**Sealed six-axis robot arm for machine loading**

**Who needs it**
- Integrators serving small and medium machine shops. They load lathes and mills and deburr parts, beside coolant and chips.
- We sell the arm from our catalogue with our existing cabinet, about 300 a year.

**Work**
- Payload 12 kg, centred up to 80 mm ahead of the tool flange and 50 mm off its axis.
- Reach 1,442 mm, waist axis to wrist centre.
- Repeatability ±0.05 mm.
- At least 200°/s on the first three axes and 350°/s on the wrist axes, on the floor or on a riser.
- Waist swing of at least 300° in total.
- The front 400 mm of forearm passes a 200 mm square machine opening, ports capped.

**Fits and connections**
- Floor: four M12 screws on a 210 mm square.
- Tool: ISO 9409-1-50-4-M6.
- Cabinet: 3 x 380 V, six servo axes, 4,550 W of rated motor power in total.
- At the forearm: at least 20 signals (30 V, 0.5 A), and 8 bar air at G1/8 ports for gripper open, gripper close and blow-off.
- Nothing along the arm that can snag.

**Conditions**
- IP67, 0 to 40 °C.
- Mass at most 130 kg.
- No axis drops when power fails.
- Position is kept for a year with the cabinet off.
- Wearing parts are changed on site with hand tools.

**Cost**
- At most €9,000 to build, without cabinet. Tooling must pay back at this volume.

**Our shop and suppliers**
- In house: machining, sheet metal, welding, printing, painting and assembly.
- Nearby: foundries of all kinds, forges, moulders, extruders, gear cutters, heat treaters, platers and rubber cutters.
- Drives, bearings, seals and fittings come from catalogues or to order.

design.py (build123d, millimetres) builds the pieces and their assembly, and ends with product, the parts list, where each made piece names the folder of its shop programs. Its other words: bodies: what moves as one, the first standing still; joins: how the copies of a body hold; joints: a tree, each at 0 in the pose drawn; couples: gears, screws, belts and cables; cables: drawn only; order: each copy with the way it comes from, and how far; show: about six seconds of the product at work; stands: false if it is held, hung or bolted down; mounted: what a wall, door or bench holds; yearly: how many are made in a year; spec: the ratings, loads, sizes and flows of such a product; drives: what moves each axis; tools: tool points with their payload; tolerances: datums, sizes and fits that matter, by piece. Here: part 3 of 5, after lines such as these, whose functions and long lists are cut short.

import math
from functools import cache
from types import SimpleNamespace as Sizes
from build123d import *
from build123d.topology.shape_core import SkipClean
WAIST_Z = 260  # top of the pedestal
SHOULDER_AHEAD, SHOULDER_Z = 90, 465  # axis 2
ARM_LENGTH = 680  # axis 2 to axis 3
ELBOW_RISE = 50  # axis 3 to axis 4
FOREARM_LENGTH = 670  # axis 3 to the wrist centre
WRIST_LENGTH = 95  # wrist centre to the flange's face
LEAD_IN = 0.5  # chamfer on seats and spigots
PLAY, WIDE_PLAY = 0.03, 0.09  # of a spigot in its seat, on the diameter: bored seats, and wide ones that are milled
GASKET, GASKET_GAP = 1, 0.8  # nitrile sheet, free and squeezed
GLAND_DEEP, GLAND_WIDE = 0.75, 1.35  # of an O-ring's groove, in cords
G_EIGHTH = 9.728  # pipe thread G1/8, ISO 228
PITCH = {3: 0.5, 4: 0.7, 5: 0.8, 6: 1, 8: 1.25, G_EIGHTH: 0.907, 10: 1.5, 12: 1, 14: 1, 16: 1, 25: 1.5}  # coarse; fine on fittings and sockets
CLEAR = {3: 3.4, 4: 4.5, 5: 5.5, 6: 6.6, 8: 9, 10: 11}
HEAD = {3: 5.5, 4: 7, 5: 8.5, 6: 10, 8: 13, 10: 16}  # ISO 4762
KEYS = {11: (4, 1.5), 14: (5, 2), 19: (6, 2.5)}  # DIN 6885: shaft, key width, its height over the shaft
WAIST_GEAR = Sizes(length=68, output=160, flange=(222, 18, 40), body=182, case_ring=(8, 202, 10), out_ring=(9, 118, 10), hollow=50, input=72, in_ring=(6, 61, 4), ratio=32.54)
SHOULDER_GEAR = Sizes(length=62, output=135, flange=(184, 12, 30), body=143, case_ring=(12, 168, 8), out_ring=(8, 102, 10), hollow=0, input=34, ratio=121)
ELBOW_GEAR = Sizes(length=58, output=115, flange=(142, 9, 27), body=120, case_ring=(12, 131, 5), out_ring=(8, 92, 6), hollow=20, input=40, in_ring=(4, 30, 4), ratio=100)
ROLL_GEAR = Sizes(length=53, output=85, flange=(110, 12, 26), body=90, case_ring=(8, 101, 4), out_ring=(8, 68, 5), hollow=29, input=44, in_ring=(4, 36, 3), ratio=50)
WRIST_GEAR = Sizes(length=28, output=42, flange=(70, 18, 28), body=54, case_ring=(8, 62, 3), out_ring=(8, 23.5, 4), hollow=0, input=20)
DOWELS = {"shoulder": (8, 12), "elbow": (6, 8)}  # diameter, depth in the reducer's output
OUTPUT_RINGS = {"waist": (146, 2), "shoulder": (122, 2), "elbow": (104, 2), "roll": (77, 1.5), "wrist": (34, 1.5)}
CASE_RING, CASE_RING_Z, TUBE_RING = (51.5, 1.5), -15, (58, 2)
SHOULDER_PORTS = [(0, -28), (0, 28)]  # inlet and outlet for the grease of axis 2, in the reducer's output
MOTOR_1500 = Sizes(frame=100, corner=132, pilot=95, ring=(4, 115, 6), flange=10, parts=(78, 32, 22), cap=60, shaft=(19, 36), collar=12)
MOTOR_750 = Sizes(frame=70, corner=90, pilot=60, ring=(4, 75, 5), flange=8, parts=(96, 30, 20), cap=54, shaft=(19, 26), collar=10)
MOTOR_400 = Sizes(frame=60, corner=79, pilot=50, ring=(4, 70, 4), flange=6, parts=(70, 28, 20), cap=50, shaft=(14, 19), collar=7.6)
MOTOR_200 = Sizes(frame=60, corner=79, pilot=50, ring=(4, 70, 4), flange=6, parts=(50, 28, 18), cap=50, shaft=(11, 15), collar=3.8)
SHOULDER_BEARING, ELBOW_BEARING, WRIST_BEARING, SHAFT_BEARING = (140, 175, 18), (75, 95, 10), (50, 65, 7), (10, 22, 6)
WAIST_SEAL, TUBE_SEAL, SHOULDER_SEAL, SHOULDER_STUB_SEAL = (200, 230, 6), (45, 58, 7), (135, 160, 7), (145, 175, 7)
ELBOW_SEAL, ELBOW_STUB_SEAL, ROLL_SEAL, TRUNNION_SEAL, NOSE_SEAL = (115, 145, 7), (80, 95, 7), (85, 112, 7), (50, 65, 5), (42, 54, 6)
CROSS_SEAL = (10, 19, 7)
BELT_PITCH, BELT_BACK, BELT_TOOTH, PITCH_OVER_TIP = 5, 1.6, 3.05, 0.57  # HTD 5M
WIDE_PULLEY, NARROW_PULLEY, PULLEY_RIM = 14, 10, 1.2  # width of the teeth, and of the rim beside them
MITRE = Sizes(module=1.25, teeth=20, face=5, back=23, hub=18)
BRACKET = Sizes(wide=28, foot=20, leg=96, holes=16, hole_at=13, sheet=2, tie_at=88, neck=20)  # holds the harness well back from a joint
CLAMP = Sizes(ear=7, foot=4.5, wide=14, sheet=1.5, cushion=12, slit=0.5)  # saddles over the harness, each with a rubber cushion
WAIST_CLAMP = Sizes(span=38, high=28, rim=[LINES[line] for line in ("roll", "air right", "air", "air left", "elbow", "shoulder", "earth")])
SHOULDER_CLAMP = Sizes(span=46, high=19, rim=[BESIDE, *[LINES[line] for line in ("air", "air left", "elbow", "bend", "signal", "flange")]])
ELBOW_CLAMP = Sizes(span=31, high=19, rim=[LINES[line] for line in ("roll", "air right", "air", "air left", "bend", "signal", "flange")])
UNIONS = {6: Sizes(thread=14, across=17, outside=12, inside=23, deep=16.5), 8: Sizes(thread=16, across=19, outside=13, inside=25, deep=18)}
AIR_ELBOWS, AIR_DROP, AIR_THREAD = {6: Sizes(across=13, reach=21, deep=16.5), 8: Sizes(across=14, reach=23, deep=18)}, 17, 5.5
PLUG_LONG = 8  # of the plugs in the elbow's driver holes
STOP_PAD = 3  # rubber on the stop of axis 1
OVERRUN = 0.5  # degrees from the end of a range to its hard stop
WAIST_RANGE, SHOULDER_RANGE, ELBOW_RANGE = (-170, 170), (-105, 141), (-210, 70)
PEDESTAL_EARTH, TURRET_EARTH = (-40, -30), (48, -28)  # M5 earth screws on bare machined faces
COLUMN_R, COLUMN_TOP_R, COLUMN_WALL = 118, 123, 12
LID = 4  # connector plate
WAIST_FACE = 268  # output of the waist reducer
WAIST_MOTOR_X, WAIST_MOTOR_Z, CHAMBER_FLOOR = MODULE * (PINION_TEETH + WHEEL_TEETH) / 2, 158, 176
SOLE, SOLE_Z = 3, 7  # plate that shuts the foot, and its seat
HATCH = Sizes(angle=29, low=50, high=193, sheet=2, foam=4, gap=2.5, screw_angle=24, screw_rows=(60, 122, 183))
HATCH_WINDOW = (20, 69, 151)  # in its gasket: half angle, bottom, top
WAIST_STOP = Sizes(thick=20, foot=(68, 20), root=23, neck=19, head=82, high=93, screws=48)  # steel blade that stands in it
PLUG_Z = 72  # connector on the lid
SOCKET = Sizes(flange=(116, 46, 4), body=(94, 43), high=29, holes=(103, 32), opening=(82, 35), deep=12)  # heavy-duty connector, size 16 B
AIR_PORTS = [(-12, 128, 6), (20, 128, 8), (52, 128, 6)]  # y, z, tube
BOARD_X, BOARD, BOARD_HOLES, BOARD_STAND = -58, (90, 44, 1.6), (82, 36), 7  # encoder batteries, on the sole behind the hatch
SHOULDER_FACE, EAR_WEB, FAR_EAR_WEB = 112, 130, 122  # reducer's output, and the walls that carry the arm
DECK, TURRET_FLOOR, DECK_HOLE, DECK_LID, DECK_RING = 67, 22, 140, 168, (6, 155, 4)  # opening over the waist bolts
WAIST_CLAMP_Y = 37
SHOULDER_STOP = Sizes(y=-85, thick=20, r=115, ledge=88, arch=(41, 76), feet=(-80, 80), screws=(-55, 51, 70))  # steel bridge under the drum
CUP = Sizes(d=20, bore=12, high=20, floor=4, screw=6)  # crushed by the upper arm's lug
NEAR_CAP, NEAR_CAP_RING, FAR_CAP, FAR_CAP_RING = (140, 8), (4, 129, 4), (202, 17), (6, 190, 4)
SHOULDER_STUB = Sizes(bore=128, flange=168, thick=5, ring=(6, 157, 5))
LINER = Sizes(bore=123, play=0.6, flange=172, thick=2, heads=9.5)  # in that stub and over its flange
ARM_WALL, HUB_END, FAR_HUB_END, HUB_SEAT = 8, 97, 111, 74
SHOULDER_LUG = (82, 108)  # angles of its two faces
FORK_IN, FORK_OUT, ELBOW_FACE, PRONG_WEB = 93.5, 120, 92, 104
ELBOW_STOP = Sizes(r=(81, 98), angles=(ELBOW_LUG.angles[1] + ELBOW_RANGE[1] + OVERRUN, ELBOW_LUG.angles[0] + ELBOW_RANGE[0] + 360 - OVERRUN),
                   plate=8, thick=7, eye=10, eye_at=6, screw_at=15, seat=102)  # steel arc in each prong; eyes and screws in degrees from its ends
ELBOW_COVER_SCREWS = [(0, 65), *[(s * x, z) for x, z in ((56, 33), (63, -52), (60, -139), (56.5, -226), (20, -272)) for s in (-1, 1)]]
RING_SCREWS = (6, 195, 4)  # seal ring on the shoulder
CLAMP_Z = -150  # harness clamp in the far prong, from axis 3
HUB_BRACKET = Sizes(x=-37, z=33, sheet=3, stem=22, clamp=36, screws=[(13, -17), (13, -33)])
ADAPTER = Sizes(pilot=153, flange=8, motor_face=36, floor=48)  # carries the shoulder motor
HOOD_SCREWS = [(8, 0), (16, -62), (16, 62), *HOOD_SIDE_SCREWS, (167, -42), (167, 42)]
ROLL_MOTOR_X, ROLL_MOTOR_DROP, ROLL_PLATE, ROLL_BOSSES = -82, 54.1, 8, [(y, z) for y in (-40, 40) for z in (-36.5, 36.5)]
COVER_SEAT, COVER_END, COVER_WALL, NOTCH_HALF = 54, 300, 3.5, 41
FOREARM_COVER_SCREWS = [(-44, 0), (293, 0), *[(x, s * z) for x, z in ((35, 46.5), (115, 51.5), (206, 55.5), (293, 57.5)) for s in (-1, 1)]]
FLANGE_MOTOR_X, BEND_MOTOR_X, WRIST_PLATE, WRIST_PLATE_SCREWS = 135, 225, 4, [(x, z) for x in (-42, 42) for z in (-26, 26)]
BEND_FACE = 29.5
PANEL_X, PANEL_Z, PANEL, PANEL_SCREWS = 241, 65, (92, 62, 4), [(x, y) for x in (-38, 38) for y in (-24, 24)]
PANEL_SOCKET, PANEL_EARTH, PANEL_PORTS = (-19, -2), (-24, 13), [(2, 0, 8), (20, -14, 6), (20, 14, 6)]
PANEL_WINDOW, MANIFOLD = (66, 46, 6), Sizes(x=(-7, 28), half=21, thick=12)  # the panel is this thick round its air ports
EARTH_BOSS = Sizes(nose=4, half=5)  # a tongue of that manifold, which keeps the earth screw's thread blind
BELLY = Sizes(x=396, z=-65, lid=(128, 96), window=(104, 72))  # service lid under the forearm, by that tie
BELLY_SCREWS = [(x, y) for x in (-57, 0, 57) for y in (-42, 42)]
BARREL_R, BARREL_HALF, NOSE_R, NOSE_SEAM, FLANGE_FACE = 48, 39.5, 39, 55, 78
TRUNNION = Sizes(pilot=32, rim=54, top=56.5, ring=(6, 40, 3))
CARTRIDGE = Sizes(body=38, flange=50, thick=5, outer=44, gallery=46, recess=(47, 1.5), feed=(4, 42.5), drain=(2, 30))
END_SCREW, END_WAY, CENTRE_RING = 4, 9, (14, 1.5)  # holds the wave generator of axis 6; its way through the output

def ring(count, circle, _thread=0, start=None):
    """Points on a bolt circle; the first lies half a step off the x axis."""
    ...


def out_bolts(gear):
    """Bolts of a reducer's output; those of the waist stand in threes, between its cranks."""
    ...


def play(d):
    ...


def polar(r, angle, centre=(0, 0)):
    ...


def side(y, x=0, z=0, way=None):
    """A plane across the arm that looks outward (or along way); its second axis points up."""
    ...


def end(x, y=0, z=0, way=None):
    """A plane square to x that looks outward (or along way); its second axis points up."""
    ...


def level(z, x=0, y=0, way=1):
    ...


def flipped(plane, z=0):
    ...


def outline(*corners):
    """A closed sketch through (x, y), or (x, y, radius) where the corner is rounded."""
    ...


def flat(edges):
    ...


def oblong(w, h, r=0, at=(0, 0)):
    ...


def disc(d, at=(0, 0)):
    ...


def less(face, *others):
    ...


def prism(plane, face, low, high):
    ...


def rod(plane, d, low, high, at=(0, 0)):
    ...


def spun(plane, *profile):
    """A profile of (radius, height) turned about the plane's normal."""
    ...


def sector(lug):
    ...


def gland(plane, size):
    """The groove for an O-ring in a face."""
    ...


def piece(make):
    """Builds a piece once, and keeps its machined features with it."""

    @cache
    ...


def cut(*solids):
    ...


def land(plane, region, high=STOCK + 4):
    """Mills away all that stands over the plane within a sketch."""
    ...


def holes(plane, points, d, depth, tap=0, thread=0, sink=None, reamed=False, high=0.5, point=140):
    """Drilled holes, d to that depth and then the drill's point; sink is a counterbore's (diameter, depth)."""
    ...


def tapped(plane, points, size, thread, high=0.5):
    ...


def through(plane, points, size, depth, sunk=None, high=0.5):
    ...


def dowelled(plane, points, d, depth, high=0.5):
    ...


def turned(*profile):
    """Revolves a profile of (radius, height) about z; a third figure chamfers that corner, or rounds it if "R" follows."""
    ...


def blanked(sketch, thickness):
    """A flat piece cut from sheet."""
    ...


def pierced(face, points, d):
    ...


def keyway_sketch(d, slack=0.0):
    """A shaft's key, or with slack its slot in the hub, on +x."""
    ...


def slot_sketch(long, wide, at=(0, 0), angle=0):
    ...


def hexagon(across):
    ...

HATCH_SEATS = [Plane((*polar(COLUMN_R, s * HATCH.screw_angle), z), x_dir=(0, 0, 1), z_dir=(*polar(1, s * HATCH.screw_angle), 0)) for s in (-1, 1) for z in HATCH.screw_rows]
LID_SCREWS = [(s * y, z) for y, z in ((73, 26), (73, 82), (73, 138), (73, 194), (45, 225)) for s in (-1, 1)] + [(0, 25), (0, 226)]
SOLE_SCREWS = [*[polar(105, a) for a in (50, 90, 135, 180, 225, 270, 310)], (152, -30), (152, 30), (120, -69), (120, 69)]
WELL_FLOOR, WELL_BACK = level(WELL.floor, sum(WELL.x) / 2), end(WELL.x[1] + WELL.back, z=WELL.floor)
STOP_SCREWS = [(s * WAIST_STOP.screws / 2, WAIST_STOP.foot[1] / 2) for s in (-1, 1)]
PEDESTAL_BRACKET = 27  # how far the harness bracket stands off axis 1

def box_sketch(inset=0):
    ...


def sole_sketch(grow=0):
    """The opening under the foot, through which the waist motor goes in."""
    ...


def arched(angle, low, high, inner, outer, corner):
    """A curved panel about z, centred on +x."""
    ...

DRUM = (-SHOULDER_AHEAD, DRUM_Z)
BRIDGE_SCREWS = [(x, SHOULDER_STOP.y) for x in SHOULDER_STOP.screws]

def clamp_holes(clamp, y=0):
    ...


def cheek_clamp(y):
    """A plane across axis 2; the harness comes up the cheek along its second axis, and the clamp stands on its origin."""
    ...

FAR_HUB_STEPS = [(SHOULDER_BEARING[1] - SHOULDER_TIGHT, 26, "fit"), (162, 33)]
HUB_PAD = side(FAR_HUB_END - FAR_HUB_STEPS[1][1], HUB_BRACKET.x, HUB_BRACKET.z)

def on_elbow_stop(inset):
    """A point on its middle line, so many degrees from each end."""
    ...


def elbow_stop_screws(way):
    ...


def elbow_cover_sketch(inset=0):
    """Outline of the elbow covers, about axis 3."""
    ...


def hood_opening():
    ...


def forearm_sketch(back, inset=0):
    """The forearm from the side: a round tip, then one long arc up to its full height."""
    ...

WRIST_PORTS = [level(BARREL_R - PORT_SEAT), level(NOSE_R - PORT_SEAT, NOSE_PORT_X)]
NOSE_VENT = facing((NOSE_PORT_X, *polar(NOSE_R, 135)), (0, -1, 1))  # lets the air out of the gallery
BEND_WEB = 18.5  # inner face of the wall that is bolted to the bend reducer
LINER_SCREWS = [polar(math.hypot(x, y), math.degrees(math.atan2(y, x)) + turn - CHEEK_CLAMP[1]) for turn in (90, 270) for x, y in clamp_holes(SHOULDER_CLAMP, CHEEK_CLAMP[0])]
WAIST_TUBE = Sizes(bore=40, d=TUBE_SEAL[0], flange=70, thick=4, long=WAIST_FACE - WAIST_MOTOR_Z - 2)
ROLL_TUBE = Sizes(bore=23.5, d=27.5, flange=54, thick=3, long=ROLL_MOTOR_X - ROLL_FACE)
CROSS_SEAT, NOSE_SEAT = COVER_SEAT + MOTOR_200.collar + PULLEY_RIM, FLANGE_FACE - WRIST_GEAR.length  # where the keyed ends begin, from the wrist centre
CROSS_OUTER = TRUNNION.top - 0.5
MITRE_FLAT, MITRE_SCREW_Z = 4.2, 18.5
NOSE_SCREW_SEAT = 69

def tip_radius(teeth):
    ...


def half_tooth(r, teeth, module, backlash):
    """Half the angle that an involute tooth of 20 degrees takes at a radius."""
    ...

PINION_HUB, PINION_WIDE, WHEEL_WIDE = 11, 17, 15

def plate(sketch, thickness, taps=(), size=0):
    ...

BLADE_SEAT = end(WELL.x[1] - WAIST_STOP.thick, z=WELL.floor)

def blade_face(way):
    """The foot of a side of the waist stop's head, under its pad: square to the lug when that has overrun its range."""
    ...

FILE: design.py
def cup_seat(way):
    """Square to the upper arm's lug when that has overrun its range, backward (-1) or forward (1); in the stop's own plane."""
    angle = SHOULDER_LUG[way > 0] + SHOULDER_RANGE[way > 0] + way * OVERRUN
    travel = Vector(polar(1, angle + way * 90))
    return Plane(Vector(polar(SHOULDER_STOP.r, angle, DRUM)) + travel * CUP.high + Vector(0, 0, SHOULDER_STOP.thick / 2), Vector(polar(1, angle)), -travel)


@piece
def make_shoulder_stop():
    """Stands on the turret's deck, astride the lid, with a crush cup on each horn."""
    s, r = SHOULDER_STOP, SHOULDER_STOP.r - CUP.d / 2 + 0.5
    (span, arch), (toe, heel), seats = s.arch, s.feet, [cup_seat(way) for way in (-1, 1)]
    rear, front = [tuple(seat.from_local_coords((12, 0)))[:2] for seat in seats]
    rear_in, front_in = [tuple(seat.from_local_coords((-20, 0)))[:2] for seat in seats]
    bridge = outline(front, (toe, DECK), (-span, DECK), (-span, arch, 4), (span, arch, 4), (span, DECK), (heel, DECK), (heel, s.ledge, 2), (span - 1, s.ledge, 2), rear, rear_in, front_in)
    with BuildPart() as stop:
        blanked(less(bridge, disc(2 * r, DRUM), oblong(21, 60, 2, (s.screws[0], s.ledge + 30))), s.thick)
        through(side(s.ledge, z=s.thick / 2, way=1), [(-x, 0) for x in s.screws], 10, s.ledge - DECK)
        for face in seats:
            tapped(face, [(0, 0)], CUP.screw, 10)
    return stop.part


@piece
def make_waist_pad():
    return plate(oblong(WAIST_STOP.thick - 2, WAIST_STOP.high - WAIST_STOP.head - 1), STOP_PAD)


@piece
def make_elbow_stop():
    """Bears its half of the drive's peak, 2.4 kN, unharmed. In a crash the eye in its end is squashed, at 17 to 24 kN, and it is changed."""
    s, face = ELBOW_STOP, level(ELBOW_STOP.thick)
    with BuildPart() as stop:
        blanked(pierced(sector(s), on_elbow_stop(s.eye_at), s.eye), s.plate)
        land(face, disc(2 * s.r[1] + 24))  # clears the elbow housing's cast side
        tapped(face, on_elbow_stop(s.screw_at), 8, s.thick + 2 * PITCH[8])
    return stop.part


ROLL_BRACKET = 17
PLUG_SCREWS = [(i * SOCKET.holes[0] / 2, j * SOCKET.holes[1] / 2) for i in (-1, 1) for j in (-1, 1)]
BOARD_SCREWS = [(i * BOARD_HOLES[0] / 2, j * BOARD_HOLES[1] / 2) for i in (-1, 1) for j in (-1, 1)]
CELL_HOLDERS, HOLDER_HOLES = [(19, 9.5), (19, -9.5)], [(-2.75, -6), (-49.25, 6)]  # plus ends of the two AA holders, and their fixing holes from there


@piece
def make_connector_plate():
    with BuildPart() as lid:
        blanked(less(pierced(box_sketch(), LID_SCREWS, CLEAR[5]), oblong(*SOCKET.opening, 3, (0, PLUG_Z))), LID)
        tapped(level(LID), [(y, PLUG_Z + z) for y, z in PLUG_SCREWS], 4, LID + 2)
        for y, z, tube in AIR_PORTS:
            tapped(level(LID), [(y, z)], UNIONS[tube].thread, LID + 2)
    return lid.part


@piece
def make_sole():
    with BuildPart() as sole:
        blanked(pierced(sole_sketch(13.5), SOLE_SCREWS, CLEAR[4]), SOLE)
        holes(level(SOLE), [(BOARD_X + v, u) for u, v in BOARD_SCREWS], 4.2, SOLE + 1)
    return sole.part


@piece
def make_deck_lid():
    return plate(pierced(disc(DECK_LID), ring(*DECK_RING, start=0), CLEAR[4]), SOLE)


@piece
def make_forearm_lid():
    return plate(pierced(oblong(*BELLY.lid, 8), BELLY_SCREWS, CLEAR[4]), SOLE)

@piece
def make_utility_panel():
    """Its air ports are G1/8 from both sides; z = 0 is the underside of their manifold."""
    m, (front, back) = MANIFOLD, MANIFOLD.x
    top, under = level(m.thick), level(m.thick - PANEL[2], way=-1)
    with BuildPart() as panel:
        blanked(oblong(*PANEL[:2], 7), m.thick)
        for way, x in ((-1, PANEL_EARTH[0] - EARTH_BOSS.nose), (1, back)):
            land(under, oblong(60, 100, 11, (x + way * 30, 0)), m.thick)
        for way in (-1, 1):
            land(under, oblong(60, 60, 11, (front - 30, way * (EARTH_BOSS.half + 30) - PANEL_EARTH[1])), m.thick)
            land(under, oblong(80, 30, 11, ((front + back) / 2, way * (m.half + 15))), m.thick)
        through(top, PANEL_SCREWS, 4, PANEL[2])
        holes(top, [p[:2] for p in PANEL_PORTS], 8.8, m.thick + 4, tap=G_EIGHTH, thread=m.thick + 2)
        tapped(top, [PANEL_SOCKET], 16, PANEL[2] + 2)
        tapped(top, [PANEL_EARTH], 4, 7.5)
    return panel.part


@piece
def make_hatch():
    with BuildPart() as hatch:
        add(arched(HATCH.angle, HATCH.low, HATCH.high, COLUMN_R - HATCH.sheet, COLUMN_R, 8))
        cut(*[rod(plane, CLEAR[4], -5, 2) for plane in HATCH_SEATS])
    return hatch.part


@piece
def make_hatch_gasket():
    """Foam, since its land is left as cast."""
    inner = COLUMN_R - HATCH.sheet - (HATCH.foam + HATCH.gap) / 2
    with BuildPart() as gasket:
        add(arched(HATCH.angle, HATCH.low, HATCH.high, inner, inner + HATCH.foam, 8))
        cut(*[rod(plane, CLEAR[4], -7, 2) for plane in HATCH_SEATS], arched(*HATCH_WINDOW, inner - 1, inner + HATCH.foam + 1, 8))
    return gasket.part


def folded(path, sheet, wide):
    """A strip bent along its middle line (y, z), about x."""
    with BuildSketch(Plane.YZ) as section:
        with BuildLine():
            FilletPolyline(*path, radius=1.5 * sheet)
        trace(line_width=sheet)
    extrude(section.sketch, wide / 2, both=True)


@piece
def make_harness_bracket():
    """Its leg stands on y = 0 and its foot runs to -y."""
    b = BRACKET
    with BuildPart() as bracket:
        folded([(-b.foot, b.sheet / 2), (-b.sheet / 2, b.sheet / 2), (-b.sheet / 2, b.leg)], b.sheet, b.wide)
        cut(*[rod(Plane.XY, CLEAR[4], -1, 3, (s * b.holes / 2, -b.hole_at)) for s in (-1, 1)])
        cut(*[prism(side(0, s * b.wide / 2, b.tie_at, way=-1), oblong(b.wide - b.neck, 6), -1, 3) for s in (-1, 1)])
    return bracket.part


def hub_bracket_corners():
    """Of its foot in (x, y) and of its leg in (x, z), each from the bend and back to it."""
    b, half, bend = HUB_BRACKET, HUB_BRACKET.stem / 2, 2 * HUB_BRACKET.sheet
    low, high, tip = b.clamp - CLAMP.wide / 2, b.clamp + CLAMP.wide / 2, b.x - SHOULDER_CLAMP.span / 2 - CLAMP.ear - 6
    return ([(-half, -bend), (-half, -10), (7, -39, 3), (19.5, -39, 3), (19.5, -14, 3), (half, -9), (half, -bend)],
            [(half, bend), (half, high, 2), (tip, high, 2), (tip, low, 2), (-half - 15, low), (-half, low - 15), (-half, bend)])


@piece
def make_hub_bracket():
    """Its leg stands on y = 0 and its foot runs to -y."""
    b, (foot, leg) = HUB_BRACKET, hub_bracket_corners()
    with BuildPart() as bracket:
        folded([(-2.5 * b.sheet, b.sheet / 2), (-b.sheet / 2, b.sheet / 2), (-b.sheet / 2, 2.5 * b.sheet)], b.sheet, b.stem)
        add([prism(Plane.XY, outline(*foot), 0, b.sheet), prism(side(0, way=-1), outline(*leg), 0, b.sheet)])
        through(level(b.sheet), b.screws, 4, b.sheet)
        tapped(side(0, b.x, b.clamp, way=1), clamp_holes(SHOULDER_CLAMP), 4, b.sheet + 2 * PITCH[4])
    return bracket.part


def saddle(s):
    """Holds the harness down in its cushion."""
    c = CLAMP
    y, top, foot = (s.span + c.sheet) / 2, s.high + c.sheet / 2, s.span / 2 + c.ear + c.foot
    with BuildPart() as clamp:
        folded([(-foot, c.sheet / 2), (-y, c.sheet / 2), (-y, top), (y, top), (y, c.sheet / 2), (foot, c.sheet / 2)], c.sheet, c.wide)
        through(level(c.sheet), [p[::-1] for p in clamp_holes(s)], 4, c.sheet)
    return clamp.part


def bundle_middle(s):
    return Vector([(min(line[k] - line[0] / 2 for line in s.rim) + max(line[k] + line[0] / 2 for line in s.rim)) / 2 for k in (1, 2)])


def bundle_sketch(s):
    """A band drawn tight round the lines, about their middle."""
    discs = [(d / 2, tuple(Vector(u, v) - bundle_middle(s))[:2]) for d, u, v in s.rim]
    pairs = list(zip(discs, discs[1:] + discs[:1]))
    outward = [math.degrees(math.atan2(b[1] - a[1], b[0] - a[0]) - math.acos((r - q) / math.dist(a, b))) for (r, a), (q, b) in pairs]
    edges = []
    for ((r, a), (q, b)), first, last in zip(pairs, outward[-1:] + outward, outward):
        edges += [Edge.make_three_point_arc(*[polar(r, first + t * ((last - first) % 360), a) for t in (0, 0.5, 1)]), Edge.make_line(polar(r, last, a), polar(q, last, b))]
    return flat(edges)


def cushion(s):
    """Fills a saddle round the harness, and is slit to go on."""
    return plate(less(oblong(s.span, s.high, CLAMP.sheet), bundle_sketch(s), oblong(s.span, CLAMP.slit, 0, (s.span / 2, 0))), CLAMP.cushion)


@piece
def make_waist_clamp():
    return saddle(WAIST_CLAMP)


@piece
def make_shoulder_clamp():
    return saddle(SHOULDER_CLAMP)


@piece
def make_elbow_clamp():
    return saddle(ELBOW_CLAMP)


@piece
def make_waist_cushion():
    return cushion(WAIST_CLAMP)


@piece
def make_shoulder_cushion():
    return cushion(SHOULDER_CLAMP)


@piece
def make_elbow_cushion():
    return cushion(ELBOW_CLAMP)


def gasket(outer, inner, screws, size=4):
    return plate(pierced(less(outer, inner), screws, CLEAR[size]), GASKET)


@piece
def make_connector_gasket():
    return gasket(box_sketch(), box_sketch(14), LID_SCREWS, 5)


@piece
def make_sole_gasket():
    return gasket(sole_sketch(13.5), sole_sketch(), SOLE_SCREWS)


@piece
def make_deck_gasket():
    return gasket(disc(DECK_LID), disc(DECK_HOLE), ring(*DECK_RING, start=0))


@piece
def make_forearm_lid_gasket():
    return gasket(oblong(*BELLY.lid, 8), oblong(*BELLY.window, 10), BELLY_SCREWS)


@piece
def make_socket_gasket():
    return gasket(oblong(*SOCKET.flange[:2], 4), oblong(*SOCKET.opening, 3), PLUG_SCREWS)


@piece
def make_shoulder_cap_gasket():
    return gasket(disc(NEAR_CAP[0]), disc(NEAR_CAP_RING[1] - 10), ring(*NEAR_CAP_RING, start=0))


@piece
def make_cable_cap_gasket():
    return gasket(disc(FAR_CAP[0]), disc(FAR_CAP_RING[1] - 12), ring(*FAR_CAP_RING))


@piece
def make_elbow_cover_gasket():
    return gasket(elbow_cover_sketch(), pierced(elbow_cover_sketch(7), ELBOW_COVER_SCREWS, 11), ELBOW_COVER_SCREWS)


@piece
def make_hood_gasket():
    edge = outline((0.5, -72), (26, -83.5, 80), (175.5, -83.5, 38), (175.5, 83.5, 38), (26, 83.5, 80), (0.5, 72))
    return gasket(edge, hood_opening(), HOOD_SCREWS)


@piece
def make_forearm_gasket():
    return gasket(forearm_sketch(COVER_END), pierced(forearm_sketch(COVER_END - 6, 6), FOREARM_COVER_SCREWS, 11), FOREARM_COVER_SCREWS)


@piece
def make_panel_gasket():
    return gasket(oblong(*PANEL[:2], 7), oblong(*PANEL_WINDOW), PANEL_SCREWS)


@piece
def make_battery_board():
    with BuildPart() as board:
        extrude(pierced(oblong(*BOARD[:2], 3), BOARD_SCREWS, 3.2), BOARD[2])
        cut(*[rod(level(0, *holder), 2.64, -1, 3, p) for holder in CELL_HOLDERS for p in HOLDER_HOLES])
    return board.part


# ================================================================ bought drives, by their outer sizes.
def motor_section(m):
    return pierced(oblong(m.frame, m.frame).intersect(disc(1.05 * m.frame)).faces()[0], ring(*m.ring), HEAD[m.ring[2]] + 1.5)


MOTORS = {1500: MOTOR_1500, 750: MOTOR_750, 400: MOTOR_400, 200: MOTOR_200}


@piece
def make_stator(watts):
    m = MOTORS[watts]
    neck, back, gap = m.shaft[0] / 2 + 2.03, -m.parts[0], m.frame / 4 + 0.5
    with BuildPart() as stator:
        extrude(pierced(oblong(m.frame, m.frame).intersect(disc(m.corner)).faces()[0], ring(*m.ring), CLEAR[m.ring[2]]), m.flange, dir=(0, 0, -1))
        add([prism(Plane.XY, motor_section(m), back, -m.flange), rod(Plane.XY, m.pilot - PLAY, 0, 3)])
        cut(spun(Plane.XY, (0, 4), (neck, 4), (neck, -9.9), (gap, -9.9), (gap, back + 7.9), (5.03, back + 7.9), (5.03, back - 1), (0, back - 1)))
    return stator.part


@piece
def make_rotor(watts):
    m = MOTORS[watts]
    (d, long), back, tail = m.shaft, 8 - m.parts[0], 6 - sum(m.parts)
    with BuildPart() as rotor:
        turned((0, long), (d / 2 - PLAY / 2, long, LEAD_IN), (d / 2 - PLAY / 2, m.collar), (d / 2 + 2, m.collar), (d / 2 + 2, -10), (m.frame / 4, -10), (m.frame / 4, back), (5, back), (5, tail), (0, tail))
        add(prism(Plane.XY, keyway_sketch(d), m.collar + 2.5, long - 1.5))
    return rotor.part


@piece
def make_brake(watts):
    m = MOTORS[watts]
    with BuildPart() as brake:
        add(prism(Plane.XY, less(disc(0.84 * m.frame), disc(10.2)), -sum(m.parts[:2]), -m.parts[0]))
    return brake.part


def socket_radius(m):
    return min(m.frame / 2, m.cap / 2 + 16)


@piece
def make_encoder(watts):
    """With the motor's keyed socket on +x."""
    m = MOTORS[watts]
    front, back = -sum(m.parts[:2]), -sum(m.parts)
    with BuildPart() as encoder:
        turned((0, back), (m.cap / 2, back, 2), (m.cap / 2, front), (5.1, front), (5.1, back + 5), (0, back + 5))
        add(prism(Plane.XY, oblong(20, 16, 2, (socket_radius(m) - 10, 0)), back + 2, front))
    return encoder.part


REDUCERS = {"waist": WAIST_GEAR, "shoulder": SHOULDER_GEAR, "elbow": ELBOW_GEAR, "roll": ROLL_GEAR, "wrist": WRIST_GEAR}
CASE_FRONT = {"wrist": 7}  # the others begin at their flange
INPUT_FRONT = {"waist": 24, "shoulder": 30, "elbow": 0.5, "roll": 12, "wrist": 13}


def race(kind, gap):
    """The output's outside, with the groove of its main bearing."""
    g = REDUCERS[kind]
    r, z = g.output / 2 + gap, -CASE_FRONT.get(kind, g.flange[1]) - 6
    return [(r, z + gap), (r - 3, z + gap), (r - 3, z - 3 - gap), (r - 1, z - 3 - gap), (r - 1, 6 - g.length - gap)]


@piece
def make_reducer_case(kind, windows=None):
    g = REDUCERS[kind]
    (d, near, far), front, size = g.flange, CASE_FRONT.get(kind, g.flange[1]), g.case_ring[2]
    body, bore = (g.body - play(g.body)) / 2, g.input / 2 + 0.03
    outside = [(d / 2 - PLAY / 2, -far), (d / 2 - PLAY / 2, -near), (body, -near), (body, -front, LEAD_IN)] if front < near else [(body, -g.length, LEAD_IN), (body, -far), (d / 2, -far), (d / 2, -near, 0.3)]
    with BuildPart() as case:
        turned(*outside, (g.output / 2 + 0.03, -front), *race(kind, 0.03), (bore, 5.97 - g.length), (bore, -g.length))
        through(level(-far, way=-1) if front < near else level(-near), ring(*g.case_ring), size, far - near - 0.4, sunk=case_sink(kind))
        if windows:
            cut(*[rod(level(-g.length), windows[2], -1, 6.5, p) for p in ring(*windows, start=90)])
        if kind == "wrist":
            cord = CASE_RING[1]
            cut(gland(level(-g.length, way=-1), CASE_RING), prism(level(CASE_RING_Z), less(disc(g.body + 1), disc(g.body - 2 * GLAND_DEEP * cord)), -GLAND_WIDE * cord / 2, GLAND_WIDE * cord / 2))
    return case.part


def case_sink(kind):
    return {"waist": 12, "wrist": 3.3}.get(kind, REDUCERS[kind].case_ring[2] + 1)


@piece
def make_reducer_output(kind, way_through=0):
    g, size = REDUCERS[kind], REDUCERS[kind].out_ring[2]
    spigot, bore, front = (g.output - play(g.output)) / 2, g.input / 2 + 0.03, INPUT_FRONT[kind] - 0.1
    tube, floor = {"waist": WAIST_TUBE, "roll": ROLL_TUBE}.get(kind), 1 - front if way_through else -front
    inside = ([(bore, -front), (g.hollow / 2, -front), (g.hollow / 2, -tube.thick), (tube.flange / 2, -tube.thick), (tube.flange / 2, 0)] if tube else [(bore, 0)] if kind == "elbow"
              else [(bore, floor), (way_through / 2, floor), (way_through / 2, -3), (6, -3), (6, 0)])
    with BuildPart() as output:
        turned((spigot, 0, LEAD_IN), (spigot, race(kind, 0)[0][1]), *race(kind, 0)[1:], (bore, 6 - g.length), *inside)
        cut(gland(Plane.XY, OUTPUT_RINGS[kind]))
        tapped(Plane.XY, out_bolts(g), size, 2 * size)
        if kind == "waist":
            cut(gland(level(-tube.thick), TUBE_RING))
        if way_through:
            cut(gland(Plane.XY, CENTRE_RING))
        if kind == "shoulder":
            holes(Plane.XY, SHOULDER_PORTS, 5, g.length, tap=6, thread=9)
        if kind in DOWELS:
            dowelled(Plane.XY, ring(2, g.out_ring[1], start=0), *DOWELS[kind])
    return output.part


INPUT_PAST = {"waist": 4, "shoulder": 2, "roll": 1}  # how far the input stands out behind


@piece
def make_reducer_input(kind, shaft=False):
    g, front = REDUCERS[kind], -INPUT_FRONT[kind]
    r, back = g.input / 2, -g.length - INPUT_PAST.get(kind, 0)
    with BuildPart() as hub:
        if shaft:
            seat_z, tip = BEND_FACE - CROSS_SEAT, BEND_FACE - CROSS_SEAT - NARROW_PULLEY - PULLEY_RIM
            turned((0, front), (r, front), (r, seat_z), (5.5 - PLAY / 2, seat_z), (5.5 - PLAY / 2, tip, LEAD_IN), (0, tip))
            add(prism(Plane.XY, keyway_sketch(11), tip + 1.5, seat_z - 1.5))
        elif g.hollow:
            pilot = [(g.hollow / 2 + 1, back), (g.hollow / 2 + 1, back + 2.5), (g.hollow / 2, back + 2.5)] if kind == "roll" else [(g.hollow / 2, back)]
            turned((g.hollow / 2, front), (r - PLAY / 2, front), (r - PLAY / 2, back, LEAD_IN), *pilot)
            tapped(level(front) if kind == "elbow" else level(back, way=-1), ring(*g.in_ring), g.in_ring[2], 2.4 * g.in_ring[2])
        else:
            d, deep = (19, 26) if kind == "shoulder" else (11, 12.5)
            eye = CLEAR[END_SCREW] / 2 * (kind == "wrist")
            turned((eye, front), (r, front), (r, back), (d / 2, back, 0.3), (d / 2, back + deep), (eye, back + deep))
            cut(prism(Plane.XY, keyway_sketch(d, 0.1), back - 1, back + deep))
    return hub.part


@piece
def make_mitre_gear():
    """Straight mitre gear with its apex at the origin."""
    m = MITRE
    cone, points = m.module * m.teeth / math.sqrt(2), []
    for k in range(m.teeth):
        for s in (-1, 1):
            for h in (-1.25, -0.5, 0.2, 1)[::-s]:
                lean = math.pi / 4 + math.atan(h * m.module / cone)
                half = half_tooth(cone + h * m.module, m.teeth * math.sqrt(2), m.module, 0.12) * (cone + h * m.module) / (cone / math.sqrt(2) + h * m.module / math.sqrt(2))
                points.append(polar(math.tan(lean), 360 * k / m.teeth + s * half))
    heel, toe = cone * math.sqrt(2), (cone - m.face) * math.sqrt(2)
    with BuildPart() as gear:
        add(Solid.make_loft([Wire.make_polygon([(x * z, y * z, z) for x, y in points]) for z in (7, 15)], ruled=True))
        add(spun(Plane.XY, (0, 10.2), (toe - 10.2, 10.2), (toe - 7.5, 7.5), (heel - 7.5, 7.5), (heel - 14.5, 14.5), (0, 14.5)), mode=Mode.INTERSECT)
        add(spun(Plane.XY, (0, 14), (m.hub / 2, 14), (m.hub / 2, m.back - 0.8), (6.75, m.back - 0.8), (6.75, m.back), (0, m.back)))
        cut(rod(Plane.XY, SHAFT_BEARING[0] + 0.02, 5, 30))
        tapped(end(m.hub / 2, z=MITRE_SCREW_Z), [(0, 0)], 4, 5)
    return gear.part


@piece
def make_belt(span, big, small, wide):
    """From the pulley at the origin to the one at +x; its teeth are drawn on the free runs."""
    r0, r1 = tip_radius(big), tip_radius(small)
    turn = math.degrees(math.acos((r0 - r1) / span))

    def loop(grow):
        a, b = [polar(r0 + grow, s * turn) for s in (1, -1)], [polar(r1 + grow, s * turn, (span, 0)) for s in (1, -1)]
        return flat([Edge.make_three_point_arc(a[0], (-r0 - grow, 0), a[1]), Edge.make_line(a[1], b[1]), Edge.make_three_point_arc(b[1], (span + r1 + grow, 0), b[0]), Edge.make_line(b[0], a[0])])

    teeth = [disc(BELT_TOOTH, polar(run, s * (turn - 90), polar(r0 - 0.55, s * turn))) for s in (1, -1) for run in range(13, int(span) - 12, BELT_PITCH)]
    with BuildPart() as belt:
        extrude(less(loop(BELT_BACK), less(loop(0), *teeth)), wide, dir=(0, 0, 1))
    return belt.part


# ================================================================ other bought parts
def raceway(size, r):
    """The deep groove of a support bearing, by which its balls keep the inner ring."""
    bore, outside, wide = size
    deep = 0.06 * (outside - bore)
    return [(r, 0.25 * wide), (r - deep, 0.4 * wide), (r - deep, 0.6 * wide), (r, 0.75 * wide)] * (size != SHAFT_BEARING)


@piece
def make_inner_ring(size):
    bore, outside, wide = size
    r = bore / 2 + 0.158 * (outside - bore)
    with BuildPart() as inner:
        turned((bore / 2, 0), (r, 0), *raceway(size, r), (r, wide), (bore / 2, wide))
    return inner.part


@piece
def make_outer_ring(size):
    """With the balls and shields."""
    bore, outside, wide = size
    inner, lip = bore / 2 + 0.158 * (outside - bore) + 0.05, outside / 2 - 0.17 * (outside - bore)
    with BuildPart() as outer:
        turned((inner, 0.3), (lip, 0.3), (lip, 0), (outside / 2, 0), (outside / 2, wide), (lip, wide), (lip, wide - 0.3), (inner, wide - 0.3), *raceway(size, inner)[::-1])
    return outer.part


@piece
def make_lip_seal(size):
    bore, outside, wide = size
    r, rim = bore / 2, outside / 2
    with BuildPart() as seal:
        turned((r + 1, wide), (rim, wide), (rim, 0, 0.3), (rim - 1.5, 0), (rim - 1.5, wide - 1.5), (r + 2.2, wide - 1.5), (r + 1.6, 1), (r - 0.15, 1), (r - 0.15, 1.8))
    return seal.part


@piece
def make_o_ring(bore, cord):
    with BuildPart() as seal:
        Torus((bore + cord) / 2, cord / 2)
    return seal.part


LUG_BARREL = Plane((7.5, 0, 2), x_dir=(0, 1, 0), z_dir=(1, 0, 1))


@piece
def make_earth_lug():
    """Ring terminal for M5, its barrel bent up."""
    with BuildPart() as lug:
        extrude(pierced(slot_sketch(16, 10, (3, 0)), [(0, 0)], 5.3), 0.8)
        add(rod(LUG_BARREL, 5, 0, 8))
    return lug.part


@piece
def make_cap_screw(size, long):
    r = HEAD[size] / 2
    with BuildPart() as screw:
        turned((0, -long), (size / 2, -long, min(0.12 * size, 0.6)), (size / 2, 0), (r, 0), (r, size, 0.09 * size), (0, size))
        cut(prism(Plane.XY, hexagon({3: 2.5, 4: 3, 5: 4, 6: 5, 8: 6, 10: 8}[size]), 0.45 * size, size + 1))
    return screw.part


@piece
def make_button_screw(size, long):
    r, high = {4: 3.8, 5: 4.75, 6: 5.25}[size], 0.55 * size
    with BuildPart() as screw:
        turned((0, -long), (size / 2, -long, 0.12 * size), (size / 2, 0), (r, 0), (r, 0.15 * high), (0.75 * r, 0.7 * high, 2, "R"), (0.41 * r, high), (0, high))
        cut(prism(Plane.XY, hexagon({4: 2.5, 5: 3, 6: 4}[size]), 0.35 * high, high + 1))
    return screw.part


@piece
def make_set_screw(size, long):
    with BuildPart() as screw:
        turned((0, -long), (size / 2, -long, 0.12 * size), (size / 2, 0), (0, 0))
        cut(prism(Plane.XY, hexagon(size / 2), -0.39 * long, 1))
    return screw.part


@piece
def make_dowel(d, long):
    with BuildPart() as pin:
        turned((0, 0), (d / 2, 0, d / 10), (d / 2, long, d / 10), (0, long))
    return pin.part


@piece
def make_pull_dowel(d, long):
    """ISO 8735, with the thread that draws it out again at its outer end."""
    with BuildPart() as pin:
        turned((0, 0), (d / 2, 0, d / 10), (d / 2, long, d / 10), (0, long))
        tapped(level(long), [(0, 0)], {6: 4, 8: 5}[d], d)
    return pin.part


@piece
def make_plug(size):
    with BuildPart() as plug:
        turned((0, -PLUG_LONG), (size / 2, -PLUG_LONG, 0.8), (size / 2, 0, 0.5), (0, 0))
        cut(prism(Plane.XY, hexagon(size // 2), -4, 1))
    return plug.part


@piece
def make_key(d, long):
    """DIN 6885 A, about its shaft's axis."""
    wide, over = KEYS[d]
    with BuildPart() as key:
        extrude(end(d / 2 + over - wide) * slot_sketch(long, wide, angle=90), wide)
    return key.part


@piece
def make_standoff():
    """Blind, so that the sole stays tight; its serrated collar bites into the hole."""
    top = SOLE + BOARD_STAND
    with BuildPart() as standoff:
        turned((0, 0), (2.14, 0), (2.14, SOLE), (2.1, SOLE), (2.1, top), (1.5, top), (1.5, top - 6.5), (0, top - 6.5))
    return standoff.part


@piece
def make_air_union(tube):
    u, r, collar = UNIONS[tube], tube / 2, tube / 2 + 2.5
    with BuildPart() as union:
        extrude(pierced(hexagon(u.across), [(0, 0)], tube + 2), 7)
        turned((r, -u.inside, LEAD_IN), (collar, -u.inside), (collar, 2 - u.inside), (u.thread / 2, 2 - u.inside, LEAD_IN), (u.thread / 2, u.outside - 2, LEAD_IN), (collar, u.outside - 2),
               (collar, u.outside), (r, u.outside, LEAD_IN), (r, u.outside - u.deep), (r - 1, u.outside - u.deep), (r - 1, u.deep - u.inside), (r, u.deep - u.inside))
    return union.part


@piece
def make_air_elbow(tube):
    """Push-in elbow that swivels on its G1/8 stud; the tube comes from +x."""
    e, arm = AIR_ELBOWS[tube], end(0, z=AIR_DROP, way=1)
    with BuildPart() as elbow:
        extrude(hexagon(e.across), 5)
        turned((0, -AIR_THREAD), (G_EIGHTH / 2, -AIR_THREAD, LEAD_IN), (G_EIGHTH / 2, 0), (5.5, 0), (5.5, AIR_DROP), (0, AIR_DROP))
        add(spun(arm, (0, -6), (tube / 2 + 3, -6, 4), (tube / 2 + 3, e.reach - 2), (tube / 2 + 2.5, e.reach - 2), (tube / 2 + 2.5, e.reach), (0, e.reach)))
        cut(rod(Plane.XY, 5, -AIR_THREAD - 1, AIR_DROP + 1), rod(arm, tube - 2, -1, e.reach), rod(arm, tube, e.reach - e.deep, e.reach + 1))
    return elbow.part


@piece
def make_air_plug():
    with BuildPart() as plug:
        turned((0, -AIR_THREAD), (G_EIGHTH / 2, -AIR_THREAD, LEAD_IN), (G_EIGHTH / 2, 0), (6.5, 0), (6.5, 2.5, LEAD_IN), (0, 2.5))
        cut(prism(Plane.XY, hexagon(5), -2, 3))
    return plug.part


@piece
def make_user_socket():
    """24 poles, M16 x 1, with its cap on."""
    with BuildPart() as socket:
        extrude(hexagon(19), 4)
        turned((0, -6), (8, -6, LEAD_IN), (8, 11), (7, 11), (7, 20, 1.5), (0, 20))
    return socket.part


HOOD_HIGH, HOOD_TIP, GLAND_LONG, CABLE_D = 45, 60, 58, 20


@piece
def make_base_socket():
    """Bulkhead housing with its inserts, and a locking lever at each end."""
    s = SOCKET
    half, wide = s.body[0] / 2, s.body[1]
    lever = outline((half - 22, 10, 3), (half - 8, 10, 3), (half + 16, 16, 3), (half + 16, 26, 3), (half - 22, s.high + 14, 3))
    with BuildPart() as socket:
        extrude(pierced(oblong(*s.flange[:2], 4), PLUG_SCREWS, CLEAR[4]), s.flange[2])
        add([prism(Plane.XY, oblong(*s.body, 6), 0, s.high), prism(Plane.XY, oblong(s.opening[0] - 2, s.opening[1] - 1, 3), -s.deep, 0)])
        cut(prism(level(s.high), oblong(*s.opening, 3), -14, 1))
        for turn in (Rot(0, 0, 0), Rot(0, 0, 180)):
            add([turn * prism(side(0, way=-1), lever, way * wide / 2, way * (wide / 2 + 2)) for way in (-1, 1)])
            add(turn * rod(side(0, half + 12, 21, way=-1), 6, -wide / 2, wide / 2))
    return socket.part


CABLE_RUN = [(0, 0, HOOD_HIGH + GLAND_LONG - 1), (-6, 0, 160), (-34, 0, 195), (-95, 0, 212), (-149, 0, 215)]


@piece
def make_robot_cable():
    """Hood, gland and the first stretch of the cable to the cabinet."""
    path = Edge.make_spline([Vector(p) for p in CABLE_RUN], [Vector(0, 0, 1), Vector(-1, 0, 0)])
    (long, wide), top = SOCKET.body, HOOD_HIGH + GLAND_LONG
    with BuildPart() as cable:
        add(Solid.make_loft([level(z) * oblong(w, wide, 6).outer_wire() for z, w in ((0, long), (16, long), (HOOD_HIGH, HOOD_TIP))], ruled=True))
        add([prism(Plane.XY, oblong(*SOCKET.opening, 3), -12, 0), prism(level(HOOD_HIGH), hexagon(42), 16, 26)])
        turned((0, HOOD_HIGH), (20, HOOD_HIGH), (20, HOOD_HIGH + 32), (22, HOOD_HIGH + 32), (22, top - 4, 8, "R"), (12, top), (0, top))
        add(Solid.sweep(level(CABLE_RUN[0][2]) * disc(CABLE_D), path))
    return cable.part


@piece
def make_cable_tie(reach, neck):
    """Round a neck of that thickness and the harness, whose middle lies reach before it."""

    def loop(g):
        r = min(reach, 18) + g
        return outline((-BRACKET.neck / 2 - g, -neck - g), (BRACKET.neck / 2 + g, -neck - g), (BRACKET.neck / 2 + g, 0.5), (r + 1, reach - 5, 8), (r, reach + r, r - 3), (-r, reach + r, r - 3), (-r - 1, reach - 5, 8), (-BRACKET.neck / 2 - g, 0.5))

    with BuildPart() as tie:
        extrude(level(BRACKET.tie_at - 2.4) * less(loop(1.2), loop(0)), 4.8)
    return tie.part


# ================================================================ where each copy sits, what it moves with, and how it gets there
TURRET = Vector(0, 0, WAIST_Z)
SHOULDER = Vector(-SHOULDER_AHEAD, 0, SHOULDER_Z)
ELBOW = SHOULDER + Vector(0, 0, ARM_LENGTH)
WRIST = ELBOW + Vector(-FOREARM_LENGTH, 0, ELBOW_RISE)
X, Y, Z = Vector(1, 0, 0), Vector(0, 1, 0), Vector(0, 0, 1)
PLACES, BODIES, JOINS, ORDER = {}, {"pedestal": []}, [], []


def xyz(point, digits=3):
    return [round(v, digits) + 0 for v in point]


def at(origin, plane=Plane.XY):
    return Plane(plane.origin + origin, plane.x_dir, plane.z_dir)


def moved(plane, point):
    return Plane(plane.from_local_coords(point), plane.x_dir, plane.z_dir)


def clocked(plane, angle):
    return Plane(plane.location * Rot(0, 0, angle))


def copies(name, body, *planes):
    """Sets a copy of a piece on each plane, and gives their names."""
    before = PLACES.setdefault(name, [])
    names = [f"{name}-{len(before) + k + 1}" for k in range(len(planes))]
    before += [plane.location for plane in planes]
    BODIES.setdefault(body, []).extend(names)
    return names


def put(names, *moves):
    """A step of the assembly; the moves lead from the piece's place outward."""
    if len(moves) == 1:
        return {"put": names, "from": xyz(moves[0].normalized(), 5), "travel": round(moves[0].length, 1)}
    return {"put": names, "path": [xyz(move) for move in moves]} if moves else {"put": names}


def fit(name, body, plane, travel=0, pressed=None):
    """One piece that comes along its own z axis."""
    names = copies(name, body, plane)
    JOINS.extend([[names[0], pressed, "press"]] if pressed else [])
    return put(names, *[plane.z_dir * travel] * bool(travel))


def group(name, *steps):
    """Built on a bench first."""
    ORDER.append({"group": name, "steps": list(steps)})
    return [f"@{name}"]


def screws(size, long, body, plane, points=((0, 0),), kind="Cap", then=()):
    names = copies(f"{kind} screw M{size}x{long}", body, *[moved(plane, p) for p in points])
    return put(names, *(then or [plane.z_dir * (long + 12)]))


def dowels(d, long, body, plane, points, link, kind="Pull dowel", turned_round=False):
    """A round dowel, and a diamond pin whose head stands in the other piece."""
    first, second = [moved(plane, p) for p in points]
    names = copies(f"{kind} {d}x{long}", body, first) + copies(f"Diamond pin {d}x{long}", body, flipped(second, long) if turned_round else second)
    JOINS.extend([name, link, "press"] for name in names)
    return put(names, plane.z_dir * 2 * long)


def pad(name, body, plane, carrier):
    names = copies(name, body, plane)
    JOINS.append([names[0], carrier, "glue"])
    return put(names, plane.z_dir * 8)


def plugs(size, body, plane, points, *way_out):
    return put(copies(f"Plug M{size}", body, *[moved(plane, p) for p in points]), *way_out)


def sealed(name, seal, body, plane, points, seat, screw, kind="Cap", place=None):
    """A gasket on its land, the cover, and the screws that bear at that height in the cover."""
    cover = plane.offset(GASKET_GAP)
    return [fit(seal, body, plane.offset((GASKET_GAP - GASKET) / 2), 40), put(copies(name, body, place or cover), plane.z_dir * 60), screws(*screw, body, cover.offset(seat), points, kind)]


def o_ring(size, body, plane, sunk=GLAND_DEEP / 2):
    return fit("O-ring {}x{}".format(*size), body, plane.offset(-sunk * size[1]), 25)


def wrist_reducer(name, plane, case, output, clock=0):
    """With its O-rings; that of axis 6 also seals on its back, and round the way to its end screw."""
    back = [o_ring(CASE_RING, case, flipped(plane, -WRIST_GEAR.length)), o_ring(CENTRE_RING, output, plane)] if name == "Flange" else []
    return group(f"{name.lower()} reducer", put(reducer(name, plane, case, output, clock)), o_ring(OUTPUT_RINGS["wrist"], output, plane), o_ring(CASE_RING, case, plane.offset(CASE_RING_Z), 0), *back)


def earth(body, plane, travel):
    return [fit("Earth lug", body, plane, travel), screws(5, 8, body, plane.offset(0.8))]


def bearing(name, plane, outer, inner, *seats):
    names = copies(f"{name} outer ring", outer, plane) + copies(f"{name} inner ring", inner, plane)
    JOINS.extend([race, seat, "press"] for race, seat in zip(names, seats))
    return names


def reducer(name, plane, case, output, clock=0):
    hub = f"{name.lower()} input"
    return copies(f"{name} reducer case", case, plane) + copies(f"{name} reducer output", output, plane) + copies(f"{name} reducer input", hub, clocked(plane, clock))


def motor(watts, body, rotor, plane):
    return [name for part in ("Stator", "Rotor", "Brake", "Encoder") for name in copies(f"{part} {watts} W", rotor if part == "Rotor" else body, plane)]


def motor_screws(m, long, body, plane):
    return screws(m.ring[2], long, body, flipped(plane, -m.flange), ring(*m.ring))


def keyed(name, body, plane, bore, z, way):
    """A hub slid over its key, and the set screw that bears on the shaft."""
    return [put(copies(name, body, plane), way * 30), screws(4, 5, body, Plane(plane.location * side(bore / 2 + 5, z=z).location), kind="Set")]


def belt_drive(name, watts, body, plane, clock, plate, pulley, wide, screw):
    """A motor on its slotted plate, with its pulley."""
    m, shaft = MOTORS[watts], clocked(plane, clock)
    return group(f"{name} motor", put(motor(watts, body, f"{name} rotor", shaft)), fit(plate, body, plane, 40), motor_screws(m, screw, body, plane),
                 *keyed(pulley, f"{name} rotor", shaft.offset(m.collar), m.shaft[0], PULLEY_RIM + wide / 2, plane.z_dir))


def belt(name, body, plane, toward):
    along = toward - plane.origin
    return {"put": copies(name, body, Plane(plane.origin, along - plane.z_dir * along.dot(plane.z_dir), plane.z_dir)), "in_place": "wound"}


def bracket(body, plane, long, *way_out):
    holes_at = [(s * BRACKET.holes / 2, -BRACKET.hole_at) for s in (-1, 1)]
    return [put(copies("Harness bracket", body, plane), *way_out), screws(4, long, body, plane.offset(BRACKET.sheet), holes_at, then=way_out)]


def tie(name, body, plane, bracket_copy):
    names = copies(name, body, plane)
    JOINS.append([names[0], bracket_copy, "tie"])
    return {"put": names, "in_place": "tied"}


def cushion_middle(s, plane, along):
    """The harness runs along z through the saddle that stands on a plane."""
    return Plane(plane.offset(s.high / 2).origin, plane.x_dir * math.copysign(1, plane.x_dir.X), along)


def clamp(name, s, body, plane, along, long):
    cushions, saddles = copies(f"{name} cushion", body, cushion_middle(s, plane, along).offset(-CLAMP.cushion / 2)), copies(f"{name} clamp", body, clocked(plane, 90))
    JOINS.append([*cushions, *saddles, "glue"])
    return [put(cushions, plane.z_dir * 30), put(saddles, plane.z_dir * 30), screws(4, long, body, plane.offset(CLAMP.sheet), clamp_holes(s))]


def case_screws(kind, long, body, plane):
    g = REDUCERS[kind]
    return screws(g.case_ring[2], long, body, plane.offset(-g.flange[1] - case_sink(kind)), ring(*g.case_ring))


PEDESTAL_LUG = Plane((*PEDESTAL_EARTH, WAIST_MOTOR_Z), -Y, -Z)
TURRET_LUG = at(TURRET, Plane((*TURRET_EARTH, TURRET_FLOOR), Y, Z))
# the harness clamps: sizes, body, the plane that each stands on, and the way that the harness runs through it
LINER_FACE = at(SHOULDER, side(FAR_EAR_WEB + SHOULDER_STUB.thick + LINER.thick))
ON_FLOOR = (WAIST_CLAMP, "turret", at(TURRET, level(TURRET_FLOOR, y=WAIST_CLAMP_Y)), Y)
IN_CHEEK = (SHOULDER_CLAMP, "turret", at(TURRET, cheek_clamp(LINER_FACE.origin.Y)), cheek_clamp(0).y_dir)

IN_HUB = (SHOULDER_CLAMP, "upper arm", at(SHOULDER, level(HUB_BRACKET.z, y=HUB_PAD.origin.Y + HUB_BRACKET.clamp)), -Y)
IN_PRONG = (ELBOW_CLAMP, "upper arm", at(ELBOW, side(PRONG_WEB, z=CLAMP_Z)), Z)


def axis_1():
    face, drive = level(WAIST_FACE), level(WAIST_MOTOR_Z, WAIST_MOTOR_X)
    wheel = face.offset(-WAIST_GEAR.length - INPUT_PAST["waist"] + 2 - WHEEL_WIDE)
    hanger = Plane((-PEDESTAL_BRACKET, 0, WAIST_MOTOR_Z), Y, -Z)
    floor = at(TURRET, level(TURRET_FLOOR))
    ORDER.append(fit("Pedestal", "pedestal", Plane.XY))
    gear = group("waist reducer", put(reducer("Waist", face, "pedestal", "turret")), fit("Waist wheel", "waist input", wheel, -30),
                 screws(4, 16, "waist input", flipped(wheel, 4.5), ring(*WAIST_GEAR.in_ring)))
    servo = group("waist motor", put(motor(1500, "pedestal", "waist rotor", drive)),
                  *keyed("Waist pinion", "waist rotor", drive.offset(MOTOR_1500.collar), MOTOR_1500.shaft[0], PINION_HUB / 2, Z))
    turret = group("turret", fit("Turret", "turret", at(TURRET)), fit("Waist sleeve", "turret", at(TURRET), -20, "Turret-1"))
    blades = [at(Z * (WAIST_STOP.high - WAIST_STOP.head) / 2, blade_face(way)) for way in (-1, 1)]
    bridge = at(TURRET, side(SHOULDER_STOP.y + SHOULDER_STOP.thick / 2, way=-1))
    horns = [Plane(bridge.location * cup_seat(way).location) for way in (-1, 1)]
    ORDER.extend([
        fit("Tube seal", "pedestal", level(CHAMBER_FLOOR - 1, way=-1), -100, "Pedestal-1"),
        put(gear, Z * 100), case_screws("waist", 25, "pedestal", face),
        o_ring(TUBE_RING, "turret", face.offset(-WAIST_TUBE.thick)), fit("Waist tube", "turret", face, 130),
        fit("Waist seal", "pedestal", level(WAIST_Z - WAIST_SEAL[2]), 30, "Pedestal-1"),
        put(servo, -Z * 210), motor_screws(MOTOR_1500, 20, "pedestal", drive),
        *bracket("pedestal", hanger, 8, -Z * 180), tie("Waist tie", "pedestal", hanger, "Harness bracket-1"), *earth("pedestal", PEDESTAL_LUG, 180),
        put(copies("Waist stop", "pedestal", BLADE_SEAT), Z * 100), screws(10, 30, "pedestal", WELL_BACK, STOP_SCREWS, then=[X * 100]),
        *[pad("Waist pad", "pedestal", blade, "Waist stop-1") for blade in blades],
        o_ring(OUTPUT_RINGS["waist"], "turret", face), put(turret, Z * 60), screws(10, 30, "turret", floor, out_bolts(WAIST_GEAR)), *earth("turret", TURRET_LUG, 70),
        *clamp("Waist", *ON_FLOOR, 8),
        *sealed("Deck lid", "Deck gasket", "turret", at(TURRET, level(DECK)), ring(*DECK_RING, start=0), SOLE, (4, 8), "Button"),
        put(copies("Shoulder stop", "turret", bridge), Z * 30), screws(10, 35, "turret", at(TURRET, level(SHOULDER_STOP.ledge)), BRIDGE_SCREWS),
        *[step for horn in horns for step in (fit("Crush cup", "turret", horn, 20), screws(CUP.screw, 12, "turret", horn.offset(CUP.floor), then=[horn.z_dir * 40]))],
    ])


def axis_2():
    face, cup, drive, hub = [at(SHOULDER, side(-y)) for y in (SHOULDER_FACE, HUB_SEAT, ADAPTER.motor_face, HUB_END)]
    web, far_web, far_seat = at(SHOULDER, side(-EAR_WEB)), at(SHOULDER, side(FAR_EAR_WEB)), at(SHOULDER, side(FAR_HUB_END - FAR_HUB_STEPS[0][1]))
    unit = group("shoulder drive", put(motor(1500, "upper arm", "shoulder input", drive)), fit("Motor adapter", "upper arm", cup, 50), motor_screws(MOTOR_1500, 20, "upper arm", drive),
                 put(reducer("Shoulder", face, "upper arm", "turret"), -Y * 50))
    stops = [step for way in (-1, 1) for step in (
        put(copies("Elbow stop", "upper arm", at(ELBOW, side(way * (FORK_IN - ELBOW_STOP.thick / 2), way=-1)).offset(-ELBOW_STOP.thick / 2)), Y * -way * 20),
        screws(8, 16, "upper arm", at(ELBOW, side(way * ELBOW_STOP.seat)), elbow_stop_screws(way)))]
    carrier = group("hub clamp", fit("Hub bracket", "upper arm", at(SHOULDER, HUB_PAD)), *clamp("Shoulder", *IN_HUB, 6))
    arm = group("upper arm", fit("Upper arm", "upper arm", at(SHOULDER)), *stops, put(unit, -Y * 200), case_screws("shoulder", 30, "upper arm", face),
                fit("Shoulder ring", "upper arm", hub, 30), screws(4, 16, "upper arm", hub.offset(FAR_HUB_END - HUB_END - 4.5), ring(*RING_SCREWS)),
                fit("Shoulder seal", "upper arm", hub.offset(FAR_HUB_END - HUB_END - SHOULDER_SEAL[2]), 20, "Shoulder ring-1"),
                put(bearing("Shoulder bearing", far_seat, "upper arm", "turret", "Upper arm-1"), Y * 40),
                fit("Shoulder stub seal", "upper arm", at(SHOULDER, side(FAR_HUB_END - SHOULDER_STUB_SEAL[2])), 20, "Upper arm-1"), o_ring(OUTPUT_RINGS["shoulder"], "turret", face))
    ORDER.extend([
        put(arm, Y * 1.5, Z * 220), fit("Shoulder stub", "turret", far_web, 80),  # the stub centres the arm for the dowels
        dowels(8, 24, "turret", face.offset(-11), ring(2, SHOULDER_GEAR.out_ring[1], start=0), "Turret-1"), screws(10, 35, "turret", web, out_bolts(SHOULDER_GEAR)),
        screws(5, 12, "turret", far_web.offset(SHOULDER_STUB.thick), ring(*SHOULDER_STUB.ring)), screws(6, 6, "turret", face, SHOULDER_PORTS, "Button"),
        fit("Stub liner", "turret", LINER_FACE.offset(-LINER.thick), 80), screws(4, 6, "turret", LINER_FACE, LINER_SCREWS[2:]),
        put(carrier, Y * 90), screws(4, 10, "upper arm", at(SHOULDER, HUB_PAD).offset(HUB_BRACKET.sheet), HUB_BRACKET.screws, then=[Y * 90]), *clamp("Shoulder", *IN_CHEEK, 8),
    ])


def axes_5_and_6():
    """Gives the forearm with its wrist, as one group."""
    face, cross, nose = at(WRIST, side(-BEND_FACE, way=1)), at(WRIST, side(0, way=1)), at(WRIST, end(0, way=-1))
    tool, mesh = nose.offset(FLANGE_FACE), 180 / MITRE.teeth
    bend_drive, flange_drive = at(WRIST, side(-COVER_SEAT, BEND_MOTOR_X)), at(WRIST, side(COVER_SEAT, FLANGE_MOTOR_X))
    pulley_end, middle = CROSS_SEAT + NARROW_PULLEY + PULLEY_RIM, PULLEY_RIM + NARROW_PULLEY / 2

    def spindle(name, body, plane, outer, key_at, sleeve):
        return [put(bearing("Shaft bearing", plane.offset(outer - SHAFT_BEARING[2]), "wrist", body, sleeve), plane.z_dir * 20),
                put(bearing("Shaft bearing", plane.offset(MITRE.back), "wrist", body, sleeve), plane.z_dir * -20),
                fit(name, body, plane, 60), fit("Mitre gear", body, plane, -25),
                screws(4, 4, body, Plane(plane.location * end(MITRE_FLAT + 4, z=MITRE_SCREW_Z).location), kind="Set"),
                put(copies("Key 4x4x8", body, plane.offset(key_at + 5.5)), plane.x_dir * 4, plane.z_dir * 20)]

    trunnion = group("trunnion", fit("Trunnion", "wrist", cross), put(bearing("Wrist bearing", cross.offset(COVER_SEAT - WRIST_BEARING[2]), "forearm", "wrist", "Forearm-1"), -Y * 40),
                     fit("Cross seal", "wrist", cross.offset(CROSS_OUTER - SHAFT_BEARING[2] - CROSS_SEAL[2] - 1), 25, "Trunnion-1"),
                     *spindle("Cross shaft", "cross shaft", cross, CROSS_OUTER, CROSS_SEAT, "Trunnion-1"))
    cartridge = group("nose cartridge", fit("Nose cartridge", "wrist", nose),
                      *spindle("Nose shaft", "flange input", clocked(nose, mesh), CARTRIDGE.outer, NOSE_SEAT, "Nose cartridge-1"))
    return group(
        "forearm", fit("Forearm", "forearm", at(WRIST)), put(copies("Wrist body", "wrist", at(WRIST)), -X * 110),
        put(wrist_reducer("Bend", face, "forearm", "wrist"), -Y * 40),
        screws(3, 12, "forearm", flipped(face, case_sink("wrist") - WRIST_GEAR.flange[2]), ring(*WRIST_GEAR.case_ring)),
        screws(4, 12, "wrist", face.offset(BEND_FACE - BEND_WEB - 4.5), out_bolts(WRIST_GEAR), then=[Y * 100]),
        fit("Trunnion seal", "forearm", cross.offset(NOTCH_HALF + 0.5), 25, "Forearm-1"),
        put(trunnion, Y * 60), screws(3, 20, "wrist", cross.offset(TRUNNION.top - 3.3), ring(*TRUNNION.ring)),
        put(cartridge, -X * 60), put(wrist_reducer("Flange", tool, "wrist", "flange", mesh), -X * 30),
        screws(END_SCREW, 12, "flange input", tool.offset(-INPUT_FRONT["wrist"]), then=[-X * 40]),
        fit("Nose ring", "wrist", nose, 40), screws(3, 25, "wrist", nose.offset(NOSE_SCREW_SEAT), ring(*WRIST_GEAR.case_ring)),
        fit("Nose seal", "wrist", tool.offset(-0.5 - NOSE_SEAL[2]), 20, "Nose ring-1"),
        fit("Tool flange", "flange", nose, 20), screws(4, 12, "flange", nose.offset(WRIST_LENGTH - 6 - 4.5), out_bolts(WRIST_GEAR)),
        *[screws(6, 6, "wrist", at(WRIST, port), kind="Button") for port in WRIST_PORTS], screws(6, 6, "wrist", at(WRIST, NOSE_VENT.offset(-1.5)), kind="Set"),
        put(belt_drive("bend", 200, "forearm", bend_drive, 0, "Wrist plate", "Wrist pulley", NARROW_PULLEY, 10), -Y * 110),
        screws(4, 10, "forearm", bend_drive.offset(WRIST_PLATE), WRIST_PLATE_SCREWS),
        *keyed("Wrist pulley", "bend input", cross.offset(-pulley_end), 11, middle, -Y),
        belt("Bend belt", "forearm", flipped(cross, -CROSS_SEAT - 0.5), bend_drive.origin),
        put(belt_drive("flange", 200, "forearm", flange_drive, -90, "Wrist plate", "Wrist pulley", NARROW_PULLEY, 10), Y * 110),
        screws(4, 10, "forearm", flange_drive.offset(WRIST_PLATE), WRIST_PLATE_SCREWS),
        *keyed("Wrist pulley", "cross shaft", flipped(cross, pulley_end), 11, middle, Y),
        belt("Flange belt", "forearm", cross.offset(CROSS_SEAT + 0.5), flange_drive.origin))


ROLL_HANGER = at(ELBOW, Plane((ROLL_MOTOR_X, 0, ELBOW_RISE + ROLL_BRACKET), -Y, X))
